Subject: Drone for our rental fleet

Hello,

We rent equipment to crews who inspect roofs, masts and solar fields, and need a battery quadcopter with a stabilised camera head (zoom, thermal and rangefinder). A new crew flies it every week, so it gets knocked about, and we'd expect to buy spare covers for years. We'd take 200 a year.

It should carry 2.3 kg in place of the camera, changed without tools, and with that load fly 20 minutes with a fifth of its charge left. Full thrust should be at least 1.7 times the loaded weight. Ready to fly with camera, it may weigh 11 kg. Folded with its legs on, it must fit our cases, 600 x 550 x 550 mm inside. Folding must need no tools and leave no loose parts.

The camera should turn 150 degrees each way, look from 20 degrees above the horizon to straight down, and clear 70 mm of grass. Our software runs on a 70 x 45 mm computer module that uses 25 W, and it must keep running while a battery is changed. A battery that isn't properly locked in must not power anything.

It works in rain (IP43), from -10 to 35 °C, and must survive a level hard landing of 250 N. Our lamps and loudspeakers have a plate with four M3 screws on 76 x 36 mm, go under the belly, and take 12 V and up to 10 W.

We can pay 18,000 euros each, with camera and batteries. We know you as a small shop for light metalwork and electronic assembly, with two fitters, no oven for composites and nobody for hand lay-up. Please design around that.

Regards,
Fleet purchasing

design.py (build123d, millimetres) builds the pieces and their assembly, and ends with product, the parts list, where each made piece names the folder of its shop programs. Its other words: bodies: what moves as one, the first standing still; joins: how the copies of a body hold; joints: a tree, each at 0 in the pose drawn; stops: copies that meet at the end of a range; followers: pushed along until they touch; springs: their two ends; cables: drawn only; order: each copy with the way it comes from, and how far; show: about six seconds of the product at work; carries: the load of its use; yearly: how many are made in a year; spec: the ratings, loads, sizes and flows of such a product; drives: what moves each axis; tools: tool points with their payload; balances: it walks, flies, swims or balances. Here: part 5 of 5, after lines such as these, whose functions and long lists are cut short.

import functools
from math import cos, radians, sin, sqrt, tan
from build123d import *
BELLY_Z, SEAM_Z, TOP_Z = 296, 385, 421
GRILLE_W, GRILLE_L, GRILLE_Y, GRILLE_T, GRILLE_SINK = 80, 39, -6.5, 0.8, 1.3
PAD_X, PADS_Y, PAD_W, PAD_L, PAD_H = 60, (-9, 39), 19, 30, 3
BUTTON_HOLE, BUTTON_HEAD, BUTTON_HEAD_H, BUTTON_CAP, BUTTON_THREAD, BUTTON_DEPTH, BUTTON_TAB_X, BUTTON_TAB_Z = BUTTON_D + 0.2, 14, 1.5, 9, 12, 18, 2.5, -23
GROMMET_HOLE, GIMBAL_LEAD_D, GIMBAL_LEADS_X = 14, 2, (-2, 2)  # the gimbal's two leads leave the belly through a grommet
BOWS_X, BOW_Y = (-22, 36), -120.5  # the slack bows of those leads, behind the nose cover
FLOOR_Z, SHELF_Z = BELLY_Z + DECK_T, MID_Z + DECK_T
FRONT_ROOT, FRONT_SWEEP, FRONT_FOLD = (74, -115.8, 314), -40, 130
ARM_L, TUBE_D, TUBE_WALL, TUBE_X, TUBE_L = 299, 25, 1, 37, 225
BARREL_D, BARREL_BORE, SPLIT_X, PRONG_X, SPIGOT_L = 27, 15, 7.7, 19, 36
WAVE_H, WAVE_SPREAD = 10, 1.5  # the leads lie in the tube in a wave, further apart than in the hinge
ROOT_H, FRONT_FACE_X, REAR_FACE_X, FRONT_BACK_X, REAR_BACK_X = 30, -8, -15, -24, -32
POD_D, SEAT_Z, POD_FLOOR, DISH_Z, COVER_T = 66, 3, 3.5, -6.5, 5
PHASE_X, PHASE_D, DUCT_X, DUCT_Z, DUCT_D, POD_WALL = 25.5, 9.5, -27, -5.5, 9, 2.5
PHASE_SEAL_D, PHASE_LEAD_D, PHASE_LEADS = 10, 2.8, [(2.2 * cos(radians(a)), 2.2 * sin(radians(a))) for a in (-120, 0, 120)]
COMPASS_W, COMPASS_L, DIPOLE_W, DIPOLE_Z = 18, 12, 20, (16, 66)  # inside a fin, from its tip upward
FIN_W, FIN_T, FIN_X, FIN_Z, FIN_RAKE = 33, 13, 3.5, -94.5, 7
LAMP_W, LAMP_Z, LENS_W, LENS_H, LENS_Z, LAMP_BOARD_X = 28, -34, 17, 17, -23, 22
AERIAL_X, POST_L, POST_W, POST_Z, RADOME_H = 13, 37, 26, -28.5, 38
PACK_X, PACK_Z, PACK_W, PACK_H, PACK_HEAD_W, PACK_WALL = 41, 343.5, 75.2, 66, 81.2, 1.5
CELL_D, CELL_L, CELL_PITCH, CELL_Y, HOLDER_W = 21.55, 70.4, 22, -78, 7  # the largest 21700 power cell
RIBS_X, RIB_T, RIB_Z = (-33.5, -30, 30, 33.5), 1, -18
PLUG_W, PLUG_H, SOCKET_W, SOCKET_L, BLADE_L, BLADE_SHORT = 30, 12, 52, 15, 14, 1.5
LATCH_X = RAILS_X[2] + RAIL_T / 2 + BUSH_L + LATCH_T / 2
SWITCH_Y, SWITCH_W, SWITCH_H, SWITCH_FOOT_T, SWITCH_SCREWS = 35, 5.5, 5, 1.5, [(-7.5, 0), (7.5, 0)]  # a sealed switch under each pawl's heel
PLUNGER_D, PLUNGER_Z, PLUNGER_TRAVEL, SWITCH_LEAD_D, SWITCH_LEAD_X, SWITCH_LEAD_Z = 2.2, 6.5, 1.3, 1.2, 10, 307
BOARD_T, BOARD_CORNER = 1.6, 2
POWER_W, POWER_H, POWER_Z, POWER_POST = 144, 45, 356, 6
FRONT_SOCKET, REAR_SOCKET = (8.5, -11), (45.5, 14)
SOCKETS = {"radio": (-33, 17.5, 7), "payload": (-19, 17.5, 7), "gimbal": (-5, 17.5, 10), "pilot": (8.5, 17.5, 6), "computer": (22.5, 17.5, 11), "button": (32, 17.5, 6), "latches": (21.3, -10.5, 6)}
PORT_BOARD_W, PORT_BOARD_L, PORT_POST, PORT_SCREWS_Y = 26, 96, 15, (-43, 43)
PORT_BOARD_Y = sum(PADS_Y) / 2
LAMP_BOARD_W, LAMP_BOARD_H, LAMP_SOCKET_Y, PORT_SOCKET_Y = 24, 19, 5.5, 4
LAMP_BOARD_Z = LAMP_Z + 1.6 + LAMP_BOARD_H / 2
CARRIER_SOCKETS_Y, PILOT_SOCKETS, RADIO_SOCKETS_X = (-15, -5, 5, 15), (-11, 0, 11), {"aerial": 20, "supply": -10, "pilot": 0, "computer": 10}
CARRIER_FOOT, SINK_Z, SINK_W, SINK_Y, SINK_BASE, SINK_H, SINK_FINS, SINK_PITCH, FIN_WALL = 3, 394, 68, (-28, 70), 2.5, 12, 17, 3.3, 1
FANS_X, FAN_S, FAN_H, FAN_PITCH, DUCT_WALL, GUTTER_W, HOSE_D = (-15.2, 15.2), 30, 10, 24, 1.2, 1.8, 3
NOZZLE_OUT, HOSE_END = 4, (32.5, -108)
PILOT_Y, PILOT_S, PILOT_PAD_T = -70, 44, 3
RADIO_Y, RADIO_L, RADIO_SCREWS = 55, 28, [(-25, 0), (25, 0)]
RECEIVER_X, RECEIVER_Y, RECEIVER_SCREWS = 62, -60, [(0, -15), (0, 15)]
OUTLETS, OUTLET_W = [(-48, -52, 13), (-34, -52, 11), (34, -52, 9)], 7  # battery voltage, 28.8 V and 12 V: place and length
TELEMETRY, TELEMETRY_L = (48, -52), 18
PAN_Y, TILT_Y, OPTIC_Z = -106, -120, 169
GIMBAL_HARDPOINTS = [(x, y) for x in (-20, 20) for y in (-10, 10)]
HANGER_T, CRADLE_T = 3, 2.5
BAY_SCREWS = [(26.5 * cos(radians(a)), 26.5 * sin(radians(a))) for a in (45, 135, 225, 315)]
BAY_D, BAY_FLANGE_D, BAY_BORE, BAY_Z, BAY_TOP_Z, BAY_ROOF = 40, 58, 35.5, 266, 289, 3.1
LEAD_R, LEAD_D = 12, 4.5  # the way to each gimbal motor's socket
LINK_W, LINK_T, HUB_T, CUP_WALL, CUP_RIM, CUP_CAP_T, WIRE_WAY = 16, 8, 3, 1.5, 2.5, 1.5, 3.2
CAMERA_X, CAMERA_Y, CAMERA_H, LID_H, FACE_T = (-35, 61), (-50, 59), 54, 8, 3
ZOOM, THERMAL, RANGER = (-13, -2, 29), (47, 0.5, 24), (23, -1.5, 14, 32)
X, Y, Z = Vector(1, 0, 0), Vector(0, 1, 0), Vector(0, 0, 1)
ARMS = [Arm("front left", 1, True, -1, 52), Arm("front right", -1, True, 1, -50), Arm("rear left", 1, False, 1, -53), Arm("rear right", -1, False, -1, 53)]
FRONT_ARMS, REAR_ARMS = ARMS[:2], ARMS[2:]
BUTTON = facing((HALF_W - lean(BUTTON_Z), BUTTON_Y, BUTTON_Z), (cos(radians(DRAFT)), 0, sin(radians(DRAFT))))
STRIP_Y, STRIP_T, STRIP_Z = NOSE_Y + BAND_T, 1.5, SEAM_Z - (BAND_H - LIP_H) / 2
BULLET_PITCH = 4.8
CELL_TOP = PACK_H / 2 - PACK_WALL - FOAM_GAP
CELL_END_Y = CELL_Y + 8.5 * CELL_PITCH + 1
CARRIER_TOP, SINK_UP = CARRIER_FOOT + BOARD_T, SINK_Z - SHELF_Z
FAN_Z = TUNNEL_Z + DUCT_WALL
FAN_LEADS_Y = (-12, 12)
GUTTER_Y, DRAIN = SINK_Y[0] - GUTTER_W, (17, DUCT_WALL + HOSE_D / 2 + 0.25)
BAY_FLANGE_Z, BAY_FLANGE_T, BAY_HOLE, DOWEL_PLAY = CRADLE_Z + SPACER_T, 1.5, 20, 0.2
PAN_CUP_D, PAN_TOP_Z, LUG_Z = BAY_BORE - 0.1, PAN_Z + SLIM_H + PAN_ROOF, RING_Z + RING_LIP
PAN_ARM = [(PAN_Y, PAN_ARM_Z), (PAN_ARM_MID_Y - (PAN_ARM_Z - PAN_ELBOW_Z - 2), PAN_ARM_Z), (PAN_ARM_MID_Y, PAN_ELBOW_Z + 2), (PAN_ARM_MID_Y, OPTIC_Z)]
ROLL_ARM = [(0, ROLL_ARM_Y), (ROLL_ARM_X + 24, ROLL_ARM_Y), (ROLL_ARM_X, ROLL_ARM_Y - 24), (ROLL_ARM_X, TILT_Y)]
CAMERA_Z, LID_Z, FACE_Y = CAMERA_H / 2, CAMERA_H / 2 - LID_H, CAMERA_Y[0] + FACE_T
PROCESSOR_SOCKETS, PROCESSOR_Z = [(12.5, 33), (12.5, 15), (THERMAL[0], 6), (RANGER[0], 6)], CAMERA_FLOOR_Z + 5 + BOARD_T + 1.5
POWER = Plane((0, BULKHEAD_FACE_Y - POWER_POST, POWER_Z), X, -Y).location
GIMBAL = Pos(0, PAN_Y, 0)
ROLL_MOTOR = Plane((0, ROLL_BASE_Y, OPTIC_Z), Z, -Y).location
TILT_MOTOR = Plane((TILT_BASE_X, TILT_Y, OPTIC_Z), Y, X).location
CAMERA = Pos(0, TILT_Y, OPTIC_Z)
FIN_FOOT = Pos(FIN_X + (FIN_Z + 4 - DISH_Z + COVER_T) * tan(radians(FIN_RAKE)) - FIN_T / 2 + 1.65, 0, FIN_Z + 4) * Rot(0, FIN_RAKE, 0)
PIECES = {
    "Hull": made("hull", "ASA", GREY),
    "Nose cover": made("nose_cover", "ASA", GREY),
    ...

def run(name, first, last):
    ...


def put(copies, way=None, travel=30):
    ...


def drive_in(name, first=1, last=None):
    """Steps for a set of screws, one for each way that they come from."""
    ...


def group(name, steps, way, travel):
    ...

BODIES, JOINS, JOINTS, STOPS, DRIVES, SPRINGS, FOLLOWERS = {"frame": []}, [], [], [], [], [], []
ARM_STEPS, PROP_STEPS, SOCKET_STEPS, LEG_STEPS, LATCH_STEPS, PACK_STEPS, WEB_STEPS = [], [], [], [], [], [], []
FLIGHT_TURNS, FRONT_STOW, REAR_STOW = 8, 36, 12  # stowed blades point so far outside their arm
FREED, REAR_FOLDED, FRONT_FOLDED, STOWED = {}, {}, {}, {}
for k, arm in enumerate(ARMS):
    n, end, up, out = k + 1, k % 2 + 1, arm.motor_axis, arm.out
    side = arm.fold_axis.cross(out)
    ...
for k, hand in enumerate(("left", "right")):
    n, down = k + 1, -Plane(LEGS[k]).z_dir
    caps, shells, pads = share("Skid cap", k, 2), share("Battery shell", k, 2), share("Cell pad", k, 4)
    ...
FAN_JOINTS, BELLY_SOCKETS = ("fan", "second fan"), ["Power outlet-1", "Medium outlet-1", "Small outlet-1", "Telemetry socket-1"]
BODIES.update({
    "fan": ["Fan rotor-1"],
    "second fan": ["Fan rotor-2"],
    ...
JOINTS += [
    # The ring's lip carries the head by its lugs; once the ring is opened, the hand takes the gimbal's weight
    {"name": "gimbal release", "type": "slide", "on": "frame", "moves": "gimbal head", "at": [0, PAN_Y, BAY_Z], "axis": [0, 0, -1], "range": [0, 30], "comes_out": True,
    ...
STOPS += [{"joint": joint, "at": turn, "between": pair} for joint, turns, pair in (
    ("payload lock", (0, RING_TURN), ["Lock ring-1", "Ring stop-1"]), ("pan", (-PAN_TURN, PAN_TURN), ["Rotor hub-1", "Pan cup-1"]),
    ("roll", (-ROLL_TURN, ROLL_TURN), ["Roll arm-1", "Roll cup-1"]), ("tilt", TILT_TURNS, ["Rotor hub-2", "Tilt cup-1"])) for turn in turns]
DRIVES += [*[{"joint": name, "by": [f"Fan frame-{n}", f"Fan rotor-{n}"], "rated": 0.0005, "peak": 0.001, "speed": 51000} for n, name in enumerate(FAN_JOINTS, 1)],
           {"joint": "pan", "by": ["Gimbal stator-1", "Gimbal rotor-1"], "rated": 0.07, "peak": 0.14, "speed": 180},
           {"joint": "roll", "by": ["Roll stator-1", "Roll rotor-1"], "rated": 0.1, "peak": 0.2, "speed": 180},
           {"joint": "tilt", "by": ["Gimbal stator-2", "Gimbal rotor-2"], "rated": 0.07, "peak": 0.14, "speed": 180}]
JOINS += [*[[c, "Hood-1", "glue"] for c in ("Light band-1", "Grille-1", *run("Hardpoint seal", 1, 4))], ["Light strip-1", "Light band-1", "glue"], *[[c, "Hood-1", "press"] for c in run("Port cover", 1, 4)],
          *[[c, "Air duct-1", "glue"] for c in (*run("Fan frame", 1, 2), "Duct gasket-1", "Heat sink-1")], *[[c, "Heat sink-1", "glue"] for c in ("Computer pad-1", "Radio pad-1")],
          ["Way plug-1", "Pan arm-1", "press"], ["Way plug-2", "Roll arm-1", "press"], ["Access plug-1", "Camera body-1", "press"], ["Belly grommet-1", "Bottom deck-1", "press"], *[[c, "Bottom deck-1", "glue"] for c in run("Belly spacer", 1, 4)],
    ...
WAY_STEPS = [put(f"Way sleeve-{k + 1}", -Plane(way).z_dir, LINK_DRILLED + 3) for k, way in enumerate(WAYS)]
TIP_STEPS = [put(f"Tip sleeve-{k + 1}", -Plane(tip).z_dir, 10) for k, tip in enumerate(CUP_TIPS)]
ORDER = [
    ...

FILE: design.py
    *[put([f"Switch body-{n}", f"Switch plunger-{n}"], Z) for n in (1, 2)], *drive_in("Switch screw"),
    put(["Battery rail-1", "Battery rail-4"], Z), *LATCH_STEPS, *drive_in("Rail screw"), put("Side post-1", X, 10), put("Side post-2", -X, 10),
    *group("webs", [put("Bulkhead-1"), put(run("Guide pin", 1, 4), Y), put(run("Plug gasket", 1, 2), Y), put(run("Lead grommet", 1, 2), -Y, 10), put("Keel-1", Y), *drive_in("Web screw", 14, 15)], Z, 30), *drive_in("Web screw", 1, 6),
    put(run("Front root", 1, 2), -Y, 45), *drive_in("Bulkhead screw"), put("Front tie-1", Z), *drive_in("Root screw", 1, 8),
    *WEB_STEPS, *drive_in("Flange screw", 1, 8), put("Hull-1", Y, 230), *drive_in("Shell screw", 1, 4), *drive_in("Side screw"), *drive_in("Tail screw"),
    *group("shelf", [put("Mid deck-1"), put(run("Battery guide", 1, 2), -Z), *drive_in("Guide screw"), put(run("Rear root", 1, 2) + run("Rear web", 1, 2), Z), put(run("Post", 1, 8) + run("Port post", 1, 4), Z),
                     *drive_in("Root screw", 9, 12), *drive_in("Tie screw", 1, 4), *[put(f"Root seal-{n}", arm.out, 40) for n, arm in enumerate(REAR_ARMS, 1)]], Z, 45),
    *drive_in("Web screw", 7, 13), put(run("Flange washer", 1, 8), Z, 10), *drive_in("Flange screw", 9, 16),
    put(["Carrier-1", "Computer-1", "Storage-1"], Z, 50), *drive_in("Carrier screw"), put(["Radio-1", *run("Receiver", 1, 2)], Z, 40), *drive_in("Module screw"),
    *group("sink", [put("Heat sink-1"), put(["Computer pad-1", "Radio pad-1"], -Z, 10)], Z, 40), put("Air duct-1", Z, 40), *drive_in("Sink screw"),
    *[put([f"Fan frame-{n}", f"Fan rotor-{n}"], Z) for n in (1, 2)], put("Duct gasket-1", Z), put("Rear tie-1", Z), *drive_in("Root screw", 13, 16), *drive_in("Tie screw", 5, 10),
    put("Damping pad-1", Z, 40), put("Flight controller-1", Z, 40), put(run("Port board", 1, 2), Z), *drive_in("Board screw", 5, 8),
    *ARM_STEPS,
    put([*run("Power post", 1, 4), "Power pad-1"], -Y, 10), *group("power", [put("Power board-1"), put(run("Battery plug", 1, 2), Y)], -Y, 55), *drive_in("Board screw", 1, 4),
    put("Nose cover-1", Z, 125), *drive_in("Shell screw", 9, 12),
    *group("hood", [put("Hood-1"), put("Light band-1", -Z), put("Light strip-1", Y, 10), put(run("Hardpoint seal", 1, 4), -Z, 10),
                    put(["Button body-1", "Button cap-1"], Plane(BUTTON).z_dir), put("Button nut-1", -Plane(BUTTON).z_dir, 25)], Z, 50),
    *drive_in("Hood screw"), *drive_in("Shell screw", 5, 8), put("Grille-1", Z), put(run("Port cover", 1, 4), Z),
    *LEG_STEPS, *drive_in("Leg screw"),
    put("Hanger plate-1", -Z), *drive_in("Hanger screw"), put(run("Damper", 1, 4), -Z),
    *group("cradle", [
        put("Cradle plate-1"), put("Catch block-1", -Z), *drive_in("Catch screw"), put("Lock ring-1", Z), put("Ring stop-1", Z), put(["Catch body-1", "Catch pin-1"], Y),
        *group("pan head", [put("Pan cup-1"), put(run("Dowel", 1, 2), Z), put(["Gimbal stator-1", "Gimbal rotor-1"], -Z), *drive_in("Pan stator screw"), put("Shaft sleeve-1", -Z, 35),
                            put("Contact pads-1", Z)], Z, 40),
        *group("bay", [put("Payload bay-1"), put("Contact block-1", Z), put("Bay cushion-1", -Z)], Z, 30), *drive_in("Bay screw")], -Z, 30), *drive_in("Damper screw"),
    *group("yokes", [
        put("Pan arm-1"), *WAY_STEPS[:2], TIP_STEPS[0], put("Roll cup-1", -Y), put(["Roll stator-1", "Roll rotor-1", "Roll bearing-1"], -Y), *drive_in("Cup screw", 1, 4), put("Roll cap-1", Y), put("Roll sleeve-1", -Y),
        *group("roll arm", [put("Roll arm-1"), *WAY_STEPS[2:], TIP_STEPS[1]], -Y, 30), *drive_in("Roll rotor screw"), put("Tilt cup-1", X), put(["Gimbal stator-2", "Gimbal rotor-2"], X), *drive_in("Cup screw", 5, 8), put("Tilt cap-1", -X),
        put("Shaft sleeve-2", X, 35), put("Rotor hub-1", Z), put("Way plug-1", -Z, 10), put("Way plug-2", -Y, 10)], -Z, 20), *drive_in("Pan rotor screw"),
    put("Rotor hub-2", X), put("Camera body-1", X, 10), *drive_in("Tilt rotor screw"), put("Access plug-1", X, 10),
    put("Image processor-1", Z, 48), put("Zoom camera-1", Z, 47), *drive_in("Floor screw"),
    *group("lid", [put("Camera lid-1"), put("Vent membrane-1", -Z, 10)], Z, 15), *drive_in("Lid screw"),
    *group("face", [put("Camera face-1"), put(["Zoom window-1", "Ranger window-1"], -Y), put("Rangefinder-1", Y), *drive_in("Ranger screw"), put("Core pin-1", Y, 10),
                    *group("thermal core", [put(["Thermal camera-1", "Thermal lens-1"]), put("Core seal-1", -Y, 10)], Y, 50), *drive_in("Core screw")], -Y, 60),
    *drive_in("Face screw"), *PROP_STEPS, *PACK_STEPS]


def cable(d, finish, *stretches):
    """Straight runs with bends of three diameters. A stretch is a body, a frame and the corners in that frame."""
    corners = [(body, (frame * Pos(*corner)).position) for body, frame, points in stretches for corner in points]
    ways = [(b - a).normalized() for (_, a), (_, b) in zip(corners, corners[1:])]
    through = [(*corners[0], ways[0])]
    for (body, corner), before, after in zip(corners[1:], ways, ways[1:]):
        reach = 3 * d * tan(radians(before.get_angle(after) / 2))
        through += [(body, corner - before * reach, before), (body, corner + after * reach, after)] if reach > 0.5 else [(body, corner, after)]
    through.append((*corners[-1], ways[-1]))
    return {"d": d, "finish": finish, "through": [[body, [round(v, 2) for v in point], [round(v, 4) for v in way]] for body, point, way in through]}


def inside(*corners):
    return "frame", Location(), corners


def across(side, *corners):
    """Corners on the fuselage's left (1) or right (-1) side."""
    return inside(*[(side * x, y, z) for x, y, z in corners])


def along_arm(arm, y, z, *end):
    """Through root, hinge and tube into the pod. The wave in the tube is the slack that folding draws out."""
    back = -ARM_L + (FRONT_BACK_X - 6 if arm.front else REAR_BACK_X - 13)
    wave = [(TUBE_X + SPIGOT_L + 16 * (k + 1) - ARM_L, WAVE_SPREAD * y + WAVE_H * (-1) ** k, z) for k in range(9)]
    tube = [(PRONG_X + 4 - ARM_L, y, z), (TUBE_X + SPIGOT_L + 4 - ARM_L, y, z), *wave, (-68, y, z), (-56, y, z), (-42, y, z + DUCT_Z)]
    return ("frame", arm.pod, [(back, y, z), (-ARM_L - 7, y, z)]), (f"{arm.name} arm", arm.pod, [*tube, *end])


def from_power(socket, reach=8, dx=0):
    """Out of a socket of the power board toward the nose."""
    x, up, high = SOCKETS[socket]
    y = POWER.position.Y - BOARD_T - high
    return (x + dx, y, POWER_Z + up), (x + dx, y - reach, POWER_Z + up)


def to_bay(x, bow_x):
    """Down the nose in a bow, which is the slack for the dampers, and through the belly's grommet to the spring pins."""
    return (bow_x, BOW_Y, 357), (x, BOW_Y, 351), (x, PAN_Y, 333), (x, PAN_Y, BAY_TOP_Z + 1.5)


RED, DARK, BLUE, WHITE, YELLOW, ORANGE = [f"{colour} rubber" for colour in ("red", "black", "blue", "white", "yellow", "orange")]
SOCKET_Y, PILOT_Z, PLUG_Z, MODULE_Z = POWER.position.Y - BOARD_T - 2.6, SHELF_Z + PILOT_PAD_T + 10.5, SHELF_Z + CARRIER_TOP + 2, SHELF_Z + 5.3
CARRIER_Y, RADIO_FRONT_Y, DRIVE_Z = [GRILLE_Y + y for y in CARRIER_SOCKETS_Y], RADIO_Y - RADIO_L / 2 + 0.5, SEAT_Z - POD_FLOOR - 3
CABLES = []

for arm in ARMS:
    s, limb, turn = arm.side, f"{arm.name} arm", 1 if Plane(arm.pod).y_dir.Y * (1 if arm.front else -1) > 0 else -1
    for pole, finish in ((1, RED), (-1, DARK)):
        y = 1.6 * pole * turn * s * (-1 if arm.front else 1)
        x = s * (FRONT_SOCKET if arm.front else REAR_SOCKET)[0] + 2.5 * pole * (-1 if arm.front else 1)
        lane = s * 49 + 1.6 * pole
        lead = [(x, SOCKET_Y, POWER_Z + FRONT_SOCKET[1]), (x, SOCKET_Y, FRONT_ROOT[2] - 1.6), (s * 30, SOCKET_Y + 2 + y * turn, FRONT_ROOT[2] - 1.6)] if arm.front else [
            (x, SOCKET_Y, POWER_Z + REAR_SOCKET[1]), (x, SOCKET_Y, 394.5), (lane, -36, 394.5), (lane, 40, 394.5), (lane - s * 5, 60, 395)]
        CABLES.append(cable(2.8, finish, inside(*lead), *along_arm(arm, y, -1.6, (-25, y, DUCT_Z - 1.6), (-17, 3 * y, DRIVE_Z - 2), (-14, 3 * y, DRIVE_Z - 2))))
    bus = [(PILOT_SOCKETS[2], PILOT_Y - 21, PILOT_Z), (PILOT_SOCKETS[2], -111, PILOT_Z), (14, -111, 350), (14, -108, 338), (19, -106.5, 328), (19, -106.5, FRONT_ROOT[2] + 1.6)] if arm.front else [
        (21, PILOT_Y + PILOT_SOCKETS[2], PILOT_Z), (38, PILOT_Y + PILOT_SOCKETS[2], PILOT_Z), (47, -38, 391.6), (47, 42, 391.6), (41, 62, 393)]
    CABLES.append(cable(1.6, BLUE, across(s, *bus), *along_arm(arm, -1.6 * turn, 1.6, (-26, -1.6 * turn, DUCT_Z + 1.2), (-14, 0, DRIVE_Z - 1.2))))
    coax = [(RADIO_SOCKETS_X["aerial"], RADIO_FRONT_Y, MODULE_Z), (RADIO_SOCKETS_X["aerial"], 35, MODULE_Z), (49, 35, 385.5), (49, -34, 385.5), (46, -44, 386.5), (46, -84, 386.5), (50, -94, 387.5), (50, -118, 387.5),
            (50, -118, 346), (34, -104, 334), (34, -101, FRONT_ROOT[2] + 1.6)] if arm.front else [(RECEIVER_X - 7.5, RECEIVER_Y + 17, MODULE_Z), (RECEIVER_X - 7.5, -32, MODULE_Z), (52, 46, MODULE_Z), (46, 64, 392)]
    aerial = [(4.5, 0, DUCT_Z - 2.5), (1.5, 0, -22), (-2.3, 0, -28)] if arm.front else [(-1, 0, DUCT_Z - 2.5), (AERIAL_X, 0, -20), (AERIAL_X, 0, POST_Z - 2)]
    CABLES.append(cable(1.8, WHITE, across(s, *coax), *along_arm(arm, 1.6 * turn, 1.6, (-28, 1.6 * turn, DUCT_Z + 1.6), (-16, 0, DUCT_Z - 2.5), *aerial)))
    for (dx, dy), y in zip(PHASE_LEADS, (-BULLET_PITCH, 0, BULLET_PITCH)):  # the motor's phases, 2.5 mm2 each
        CABLES.append(cable(PHASE_LEAD_D, DARK, (limb, arm.pod, [(14, y, DRIVE_Z - 5.4), (PHASE_X + dx, dy, DRIVE_Z - 5.4), (PHASE_X + dx, dy, SEAT_Z + 8)])))
    if arm.front:  # the lamp's pair, and the compass's lead down the fin's edge
        lamp_z = LAMP_BOARD_Z + LAMP_SOCKET_Y
        CABLES.append(cable(1.2, RED, (limb, arm.pod, [(11, -9.5, DRIVE_Z - 4), (11, -9.5, lamp_z + 2), (11, 0, lamp_z), (LAMP_BOARD_X - 6, 0, lamp_z)])))
        down_fin = [(5, 12, 74), (5, 12, DIPOLE_Z[0] + 6), (3.4, 6, DIPOLE_Z[0] - 0.5), (3.4, 6, COMPASS_L)]
        CABLES.append(cable(1.2, BLUE, (limb, arm.pod, [(-9, 10, DRIVE_Z - 2.8), (FIN_X, 12, DRIVE_Z - 2.8)]), (limb, arm.pod * FIN_FOOT, down_fin)))

for s, pack in zip((1, -1), ("left battery", "right battery")):
    tab = lambda x: [(x, CELL_END_Y, 23), (x, CELL_END_Y + 3.4, 23), (x, CELL_END_Y + 3.4, 14), (x, CELL_END_Y + 1.6, 14)]
    strip = lambda x, k: [(x, CELL_END_Y + 0.8 + k, RIB_Z + 1), (x, CELL_END_Y + 0.8 + k, 0.2 - CELL_TOP - k), (x, CELL_Y + 5 - k, 0.2 - CELL_TOP - k), (x, CELL_Y - 0.5 - k, -25 - k / 2), (x, CELL_Y - 0.5 - k, -PLUG_H / 2 - 2)]
    # Sleeved copper strips from the cells to the guard; from there plus and minus run to the socket one on the other, so that their fields cancel.
    # Ribbons for cell taps and thermistors, and for SMBus and the switch-on line
    for finish, way in ((RED, tab(31.7)), (DARK, tab(-31.7)), (RED, strip(0, 0)), (DARK, strip(0, 0.55)), (WHITE, tab(28.6)), (WHITE, tab(-28.6)), (BLUE, strip(-16, 0))):
        CABLES.append(cable(0.5, finish, (pack, Pos(s * PACK_X, 0, PACK_Z), way)))
    for d, finish in ((-1.2, RED), (0, DARK), (1.2, BLUE)):  # the receiver's supply, return and data
        x, y = RECEIVER_X - 7.5 - d, PILOT_Y + PILOT_SOCKETS[0] + d
        CABLES.append(cable(1.1, finish, across(s, (x, RECEIVER_Y - 17, MODULE_Z), (x, y - 3, MODULE_Z + 1), (32, y, 392), (27, y, PILOT_Z), (21, y, PILOT_Z))))
    start, out = from_power("latches", 8, 2 * s)  # the latch switch's pair
    x, lane = s * SWITCH_LEAD_X, SWITCH_LEAD_X + 0.8 * s
    crossing = [(lane, -97.5, SWITCH_LEAD_Z), (x, -97.5, SWITCH_LEAD_Z)] if s < 0 else []
    CABLES.append(cable(SWITCH_LEAD_D, WHITE, inside(start, out, (out[0], out[1], 339), (lane, -108, 333), (lane, -108, SWITCH_LEAD_Z), *crossing, (x, -92, SWITCH_LEAD_Z), (x, 26, SWITCH_LEAD_Z),
                                           (x, SWITCH_Y, FLOOR_Z + 4.3), (s * (LATCH_X - 4.5), SWITCH_Y, FLOOR_Z + 4.3))))
    under_board = SHELF_Z + PORT_POST - 2.5
    CABLES.append(cable(2.4, DARK, across(s, (44.5, CARRIER_Y[2], PLUG_Z), (PAD_X, CARRIER_Y[2], 392), (PAD_X, PORT_BOARD_Y - 6, under_board), (PAD_X, PORT_BOARD_Y + PORT_SOCKET_Y - 2, under_board))))

for (x, y, length), dx, window_x in zip(OUTLETS, (-5, 0, 5), (-40, -33, 33)):
    start, out = from_power("payload", 10, dx)
    CABLES.append(cable(2.4, RED, inside(start, out, (out[0], out[1], 352), (0.8 * window_x, -106, 334), (0.8 * window_x, -106, 307.5), (window_x, -88, 307.5), (x, -72, 304.5), (x, y - length / 2, 304.5))))

CABLES += [
    cable(2, YELLOW, inside(*from_power("computer", 7), (30, -116, 391), (37, -100, 391), (40, -52, 390), (52, -34, PLUG_Z), (52, CARRIER_Y[0], PLUG_Z), (44.5, CARRIER_Y[0], PLUG_Z))),
    cable(2, RED, inside(*from_power("radio"), (-33, -114, 388), (-38, -98, 388), (-41, -52, 387), (-52, -34, 385.5), (-52, 33.5, 385.5), (RADIO_SOCKETS_X["supply"], 34, MODULE_Z), (RADIO_SOCKETS_X["supply"], RADIO_FRONT_Y, MODULE_Z))),
    cable(2, RED, inside(*from_power("pilot"), (0, -114, PILOT_Z), (0, PILOT_Y - 21, PILOT_Z))),
    cable(GIMBAL_LEAD_D, ORANGE, inside(*from_power("gimbal", 10), *to_bay(GIMBAL_LEADS_X[0], BOWS_X[0]))),
    cable(GIMBAL_LEAD_D, BLUE, inside((44.5, CARRIER_Y[1], PLUG_Z), (54.5, CARRIER_Y[1], PLUG_Z), (54.5, -33, 391.5), (43, -48, 390.5), (40, -100, 391), (36, -116, 385), *to_bay(GIMBAL_LEADS_X[1], BOWS_X[1]))),
    cable(2, BLUE, inside((44.5, CARRIER_Y[3], PLUG_Z), (52, CARRIER_Y[3], PLUG_Z + 1), (52, 34, 390.5), (RADIO_SOCKETS_X["computer"], 34, MODULE_Z + 2), (RADIO_SOCKETS_X["computer"], RADIO_FRONT_Y, MODULE_Z))),
    cable(1.6, BLUE, inside((-21, PILOT_Y, PILOT_Z), (-40, PILOT_Y, PILOT_Z), (-45, -48, 391), (-51, -34, PLUG_Z), (-51, CARRIER_Y[0], PLUG_Z), (-44.5, CARRIER_Y[0], PLUG_Z))),
    cable(1.6, BLUE, inside((21, PILOT_Y, PILOT_Z), (36, PILOT_Y, PILOT_Z), (36, -111, PILOT_Z), (38, -111, 350), (38, -105, 335), (38, -105, 308), (41, -88, 308), (TELEMETRY[0], -72, 304.5),
                            (TELEMETRY[0], TELEMETRY[1] - TELEMETRY_L / 2, 304.5))),
    # Sticks and kill switch go from the radio straight to the flight controller
    cable(1.2, WHITE, inside((RADIO_SOCKETS_X["pilot"], RADIO_FRONT_Y, MODULE_Z), (RADIO_SOCKETS_X["pilot"], 33, MODULE_Z + 2.5), (-47, 33, 388.5), (-47, -36, 388.5), (-42, -45.3, 394),
                             (PILOT_SOCKETS[0], -45.3, PILOT_Z), (PILOT_SOCKETS[0], PILOT_Y + 21, PILOT_Z)))]

for dz, finish in ((-0.55, RED), (0.55, DARK)):
    z, (near, far), side = SINK_Z + FAN_Z + 3 + dz, [GRILLE_Y + y for y in FAN_LEADS_Y], GRILLE_Y + FAN_S / 2 + 1.2
    for way, y in (([(FANS_X[0] - FAN_S / 2, near, z), (-46 - dz, near, z)], CARRIER_Y[1]),
                   ([(FANS_X[1], side - 1.2, z), (FANS_X[1] - 8, side, z), (-32, side, z), (-38, far, z), (-46 - dz, far, z)], CARRIER_Y[3])):
        CABLES.append(cable(1, finish, inside(*way, (-43.5, y + dz, 398), (-43.5, y + dz, PLUG_Z + 2))))
    # The power button's pair has a loop, so that the hood lifts before it is unplugged
    start, out = from_power("button", 10, 2 * dz)
    tab = (BUTTON * Pos(BUTTON_TAB_X if dz > 0 else -BUTTON_TAB_X, 0, BUTTON_TAB_Z)).position
    CABLES.append(cable(1, finish, inside(start, out, (out[0], out[1], 408 + dz), (47, -108, 408 + dz), (47, -30, 408 + dz), (54, -30, 408 + dz), (54, tab.Y, tab.Z), tuple(tab))))

for x, finish in ((-1.1, RED), (0, DARK), (1.1, BLUE)):  # the light strip's lead loops over the flight controller, so that the hood lifts before it is unplugged
    back, high, front = PILOT_Y + 30, PILOT_Z + 12.5, STRIP_Y + 6.5
    CABLES.append(cable(1, finish, inside((x, PILOT_Y + 21, PILOT_Z), (x, back, PILOT_Z), (x, back, high), (x, front, high), (x, front, STRIP_Z), (x, STRIP_Y + STRIP_T, STRIP_Z))))

# The duct's drain hose falls all the way, and leaves through the belly
gutter_y, gutter_z = GRILLE_Y + GUTTER_Y, SINK_Z + DRAIN[1]
CABLES.append(cable(HOSE_D, "clear", inside((DRAIN[0], gutter_y, gutter_z), (DRAIN[0], -47, gutter_z), (43.5, -47, gutter_z - 0.3), (43.5, -113, 395), (43.5, -113, 356),
                                            (*HOSE_END, 336), (*HOSE_END, BELLY_Z - 4))))

# Two slack steel lanyards, with eyelets under the screws, catch the cradle if the dampers tear
for s in (1, -1):
    (x0, y0), (x1, y1) = GIMBAL_HARDPOINTS[3], BAY_SCREWS[0]
    CABLES.append(cable(1, "steel", ("frame", GIMBAL, [(s * (x0 + 2.9), y0, BELLY_Z - HANGER_T - 0.6), (s * 33, y0 - 4, 290), (s * 33, y0 - 2, 283), (s * (x1 + 2), y1 - 0.5, BAY_FLANGE_Z + BAY_FLANGE_T + 0.6)])))


def through_gimbal(k):
    """The corners of the way from the contact pads to the camera's processor, link by link, k to one side of the hollow shafts' axes."""
    return [("gimbal head", Location(), [(k, PAN_Y, PAN_TOP_Z - 1)]), ("pan yoke", Location(), [(k, y, z) for y, z in PAN_ARM[:-1]]), ("pan yoke", ROLL_MOTOR, [(0, k, -CUP_WALL - LINK_T / 2)]),
            ("roll yoke", Pos(0, 0, OPTIC_Z + k), [(x, y, 0) for x, y in ROLL_ARM[:-1]]), ("roll yoke", TILT_MOTOR, [(0, k, -CUP_WALL - LINK_T / 2)]),
            ("camera", CAMERA * Pos(0, 0, k), [(CAMERA_X[0] + 4, 0, 0), (CAMERA_X[0] + 4, 33, 0), (12.5 - 2 * k, 33, 0), (12.5 - 2 * k, 33, PROCESSOR_Z - k)])]


def to_motor(body, motor, k):
    """Out of the arm's tip, and through the cup's floor to the motor's socket."""
    return body, motor, [(-LEAD_R, k, -CUP_WALL - LINK_T / 2), (-LEAD_R, k, -1)]


def from_motor(body, motor, k):
    return body, motor, to_motor(body, motor, k)[2][::-1]


pads, pan_arm, roll_shaft, roll_arm, tilt_shaft, camera = through_gimbal(-0.65)
CABLES += [cable(1.2, BLUE, *through_gimbal(0.65)), cable(1.2, RED, pads, pan_arm, to_motor("pan yoke", ROLL_MOTOR, 0.65)),
           cable(1.2, RED, from_motor("pan yoke", ROLL_MOTOR, -0.65), roll_shaft, roll_arm, to_motor("roll yoke", TILT_MOTOR, 0.65)),
           cable(1.2, RED, from_motor("roll yoke", TILT_MOTOR, -0.65), tilt_shaft, camera),
           *[cable(1.2, WHITE, ("camera", CAMERA, [start, (*socket, start[2]), (*socket, PROCESSOR_Z)]))
             for start, socket in zip(((4, 15, -10), (THERMAL[0], FACE_Y + 34, 0), (RANGER[0], FACE_Y + 42, 0)), PROCESSOR_SOCKETS[1:])]]


def flying(turns):
    return {**dict.fromkeys(FAN_JOINTS, 360 * turns), **{f"{a.name} rotor": a.spin * a.motor_axis.Z * 360 * turns for a in ARMS}}


product = {
    "name": "Folding industrial quadcopter with gimbal camera",
    "yearly": 200,
    "pieces": PIECES, "bodies": BODIES, "joins": JOINS, "joints": JOINTS, "stops": STOPS, "drives": DRIVES, "springs": SPRINGS, "followers": FOLLOWERS, "order": ORDER,
    # Rails, all from the power board:
    #   battery 42 to 50.4 V, 55 A from each pack through its fuse, main switch, blade plug and ideal diode: four motor drives (33 A in all in a hover
    #     at 11.6 kg, 95 A at full thrust), and one payload outlet behind a 3.15 A fuse that breaks 1500 A
    #   Each of the others has a converter of its own (3 A; at 12 V, 1 A), which bears a short, and a socket that no other plug fits:
    #   28.8 V: gimbal, 2.3 A with all three motors at their peak (Micro-Fit, orange lead)
    #   28.8 V: one outlet, 2 A behind a fuse, and 0.5 A for a short-circuit-proof 12 V 1 A converter that feeds the third outlet (six-way XH)
    #   19 V: computer with its USB ports and fans, 2 A (VH, yellow lead)
    #   12 V: radio, 0.7 A (two-way XH)
    #   12 V: flight controller, 0.5 A, which gives both receivers, the light strip and the telemetry socket 5 V through current limiters (seven-way PH)
    # With every rail at its full load the board loses 11 W. The gap pad leads that into the bulkhead, and so into the belly and the front roots, which lie in the rotors' wash.
    # Switching on: each pack has a switch-on line of its own (3.3 V from its guard), which runs through its latch switch to the power button. A pack's main switch is open,
    # and its blades dead, until its hook is up behind it and the button is in; it then precharges the bus.
    # The flight controller arms only with both packs on and within 0.5 V of each other. Its armed output then holds both lines through a transistor each, and for 3 s
    # after it falls: in flight no button, latch switch or plug can drop a pack. Disarmed, letting the button out cuts the drives and all rails.
    # Each rotor's motor: three phases from the drive in its pod, which takes the battery rail by a 2.5 mm2 pair and its orders by CAN from the flight controller.
    # A rotor gives 28 N at 3800 rpm, and 57 N at 5400 rpm with 1.5 N m, 27 A and 34 V; unloaded it reaches 7300 rpm at 43.2 V, and 8000 on a full pack.
    # The drives lose their heat (about 3 W each in a hover) through the motor mounts; they, the lamp boards and the power board are lacquered.
    # Braking: the armed output also closes a fused MOSFET across each ideal diode, so the packs take what the drives give back (8 A a drive at most, for 0.2 s), and the bus stays
    # under 53 V. Should that way be open, the surge diode holds the bus at 73 V until the drives ease off; the three large converters bear 75 V, and all else 100.
    # The drives stop when the pilot's kill switch is thrown (radio to flight controller by a lead of its own) or the CAN signal is lost; there are no brakes,
    # and a drive senses its rotor by the windings.
    # Each lamp: a pair from its pod's drive, 5 V. The compasses in the fins' tips: 5 V and CAN from the same drive.
    # Fins: coax to the radio. Satellite aerials: coax to a receiver each. Fans: a pair each from the computer's carrier.
    # Packs' gauges (charge, current, cell voltages, temperature): SMBus through socket, plug and power board to the flight controller.
    # Gimbal: 28.8 V, CAN and Ethernet through the spring pins. Each motor has its driver and encoder: the pan motor plugs straight into the contact plate, and
    # one bundle runs from there to roll motor, tilt motor and processor; one carries the video; zoom camera, thermal camera and rangefinder each have a lead to the processor,
    # which stores the small offsets between their aims.
    # All leads are fitted finished: an arm's are drawn outward from the root with bullet, CAN and coax plugs under 8 across, the gimbal's have plugs under 4 across.
    # A signal or low-voltage lead is drawn as one cable for all its cores; plugs, cable ties and the braid over each hinge's loop are left out
    "cables": CABLES,
    "balances": True,
    "tools": [{"on": "Payload bay-1", "at": [0, PAN_Y, BAY_Z], "payload_kg": 2.3}],
    "show": [{"move": {**flying(1.5), "tilt": 40}, "seconds": 0.8, "steady": True},
             {"move": {**flying(3.5), "pan": 95, "roll": 25}, "seconds": 1, "steady": True},
             {"move": {**flying(6), "pan": -95, "roll": -25, "tilt": 90}, "seconds": 1.3, "steady": True},
             {"move": {**flying(FLIGHT_TURNS), "pan": 0, "roll": 0, "tilt": 0}, "seconds": 1, "steady": True},
             {"move": FREED, "seconds": 0.7}, {"move": REAR_FOLDED, "seconds": 0.7}, {"move": FRONT_FOLDED, "seconds": 0.7}, {"move": STOWED, "seconds": 0.5}],
    # Loads: the full thrust of two rotors, and a landing at 2.2 times the take-off weight
    "carries": [{"on": ["Payload bay-1"], "newtons": 23}],
    "spec": {"grams": 9400, "volts": 44, "watts": 1440, "ip": 43,
             "loads": [{"on": f"Motor base-{n}", "newtons": 57, "way": [0, 0, 1]} for n in (1, 3)] + [{"on": "Keel-1", "newtons": 250, "way": [0, 0, -1]}]},
}
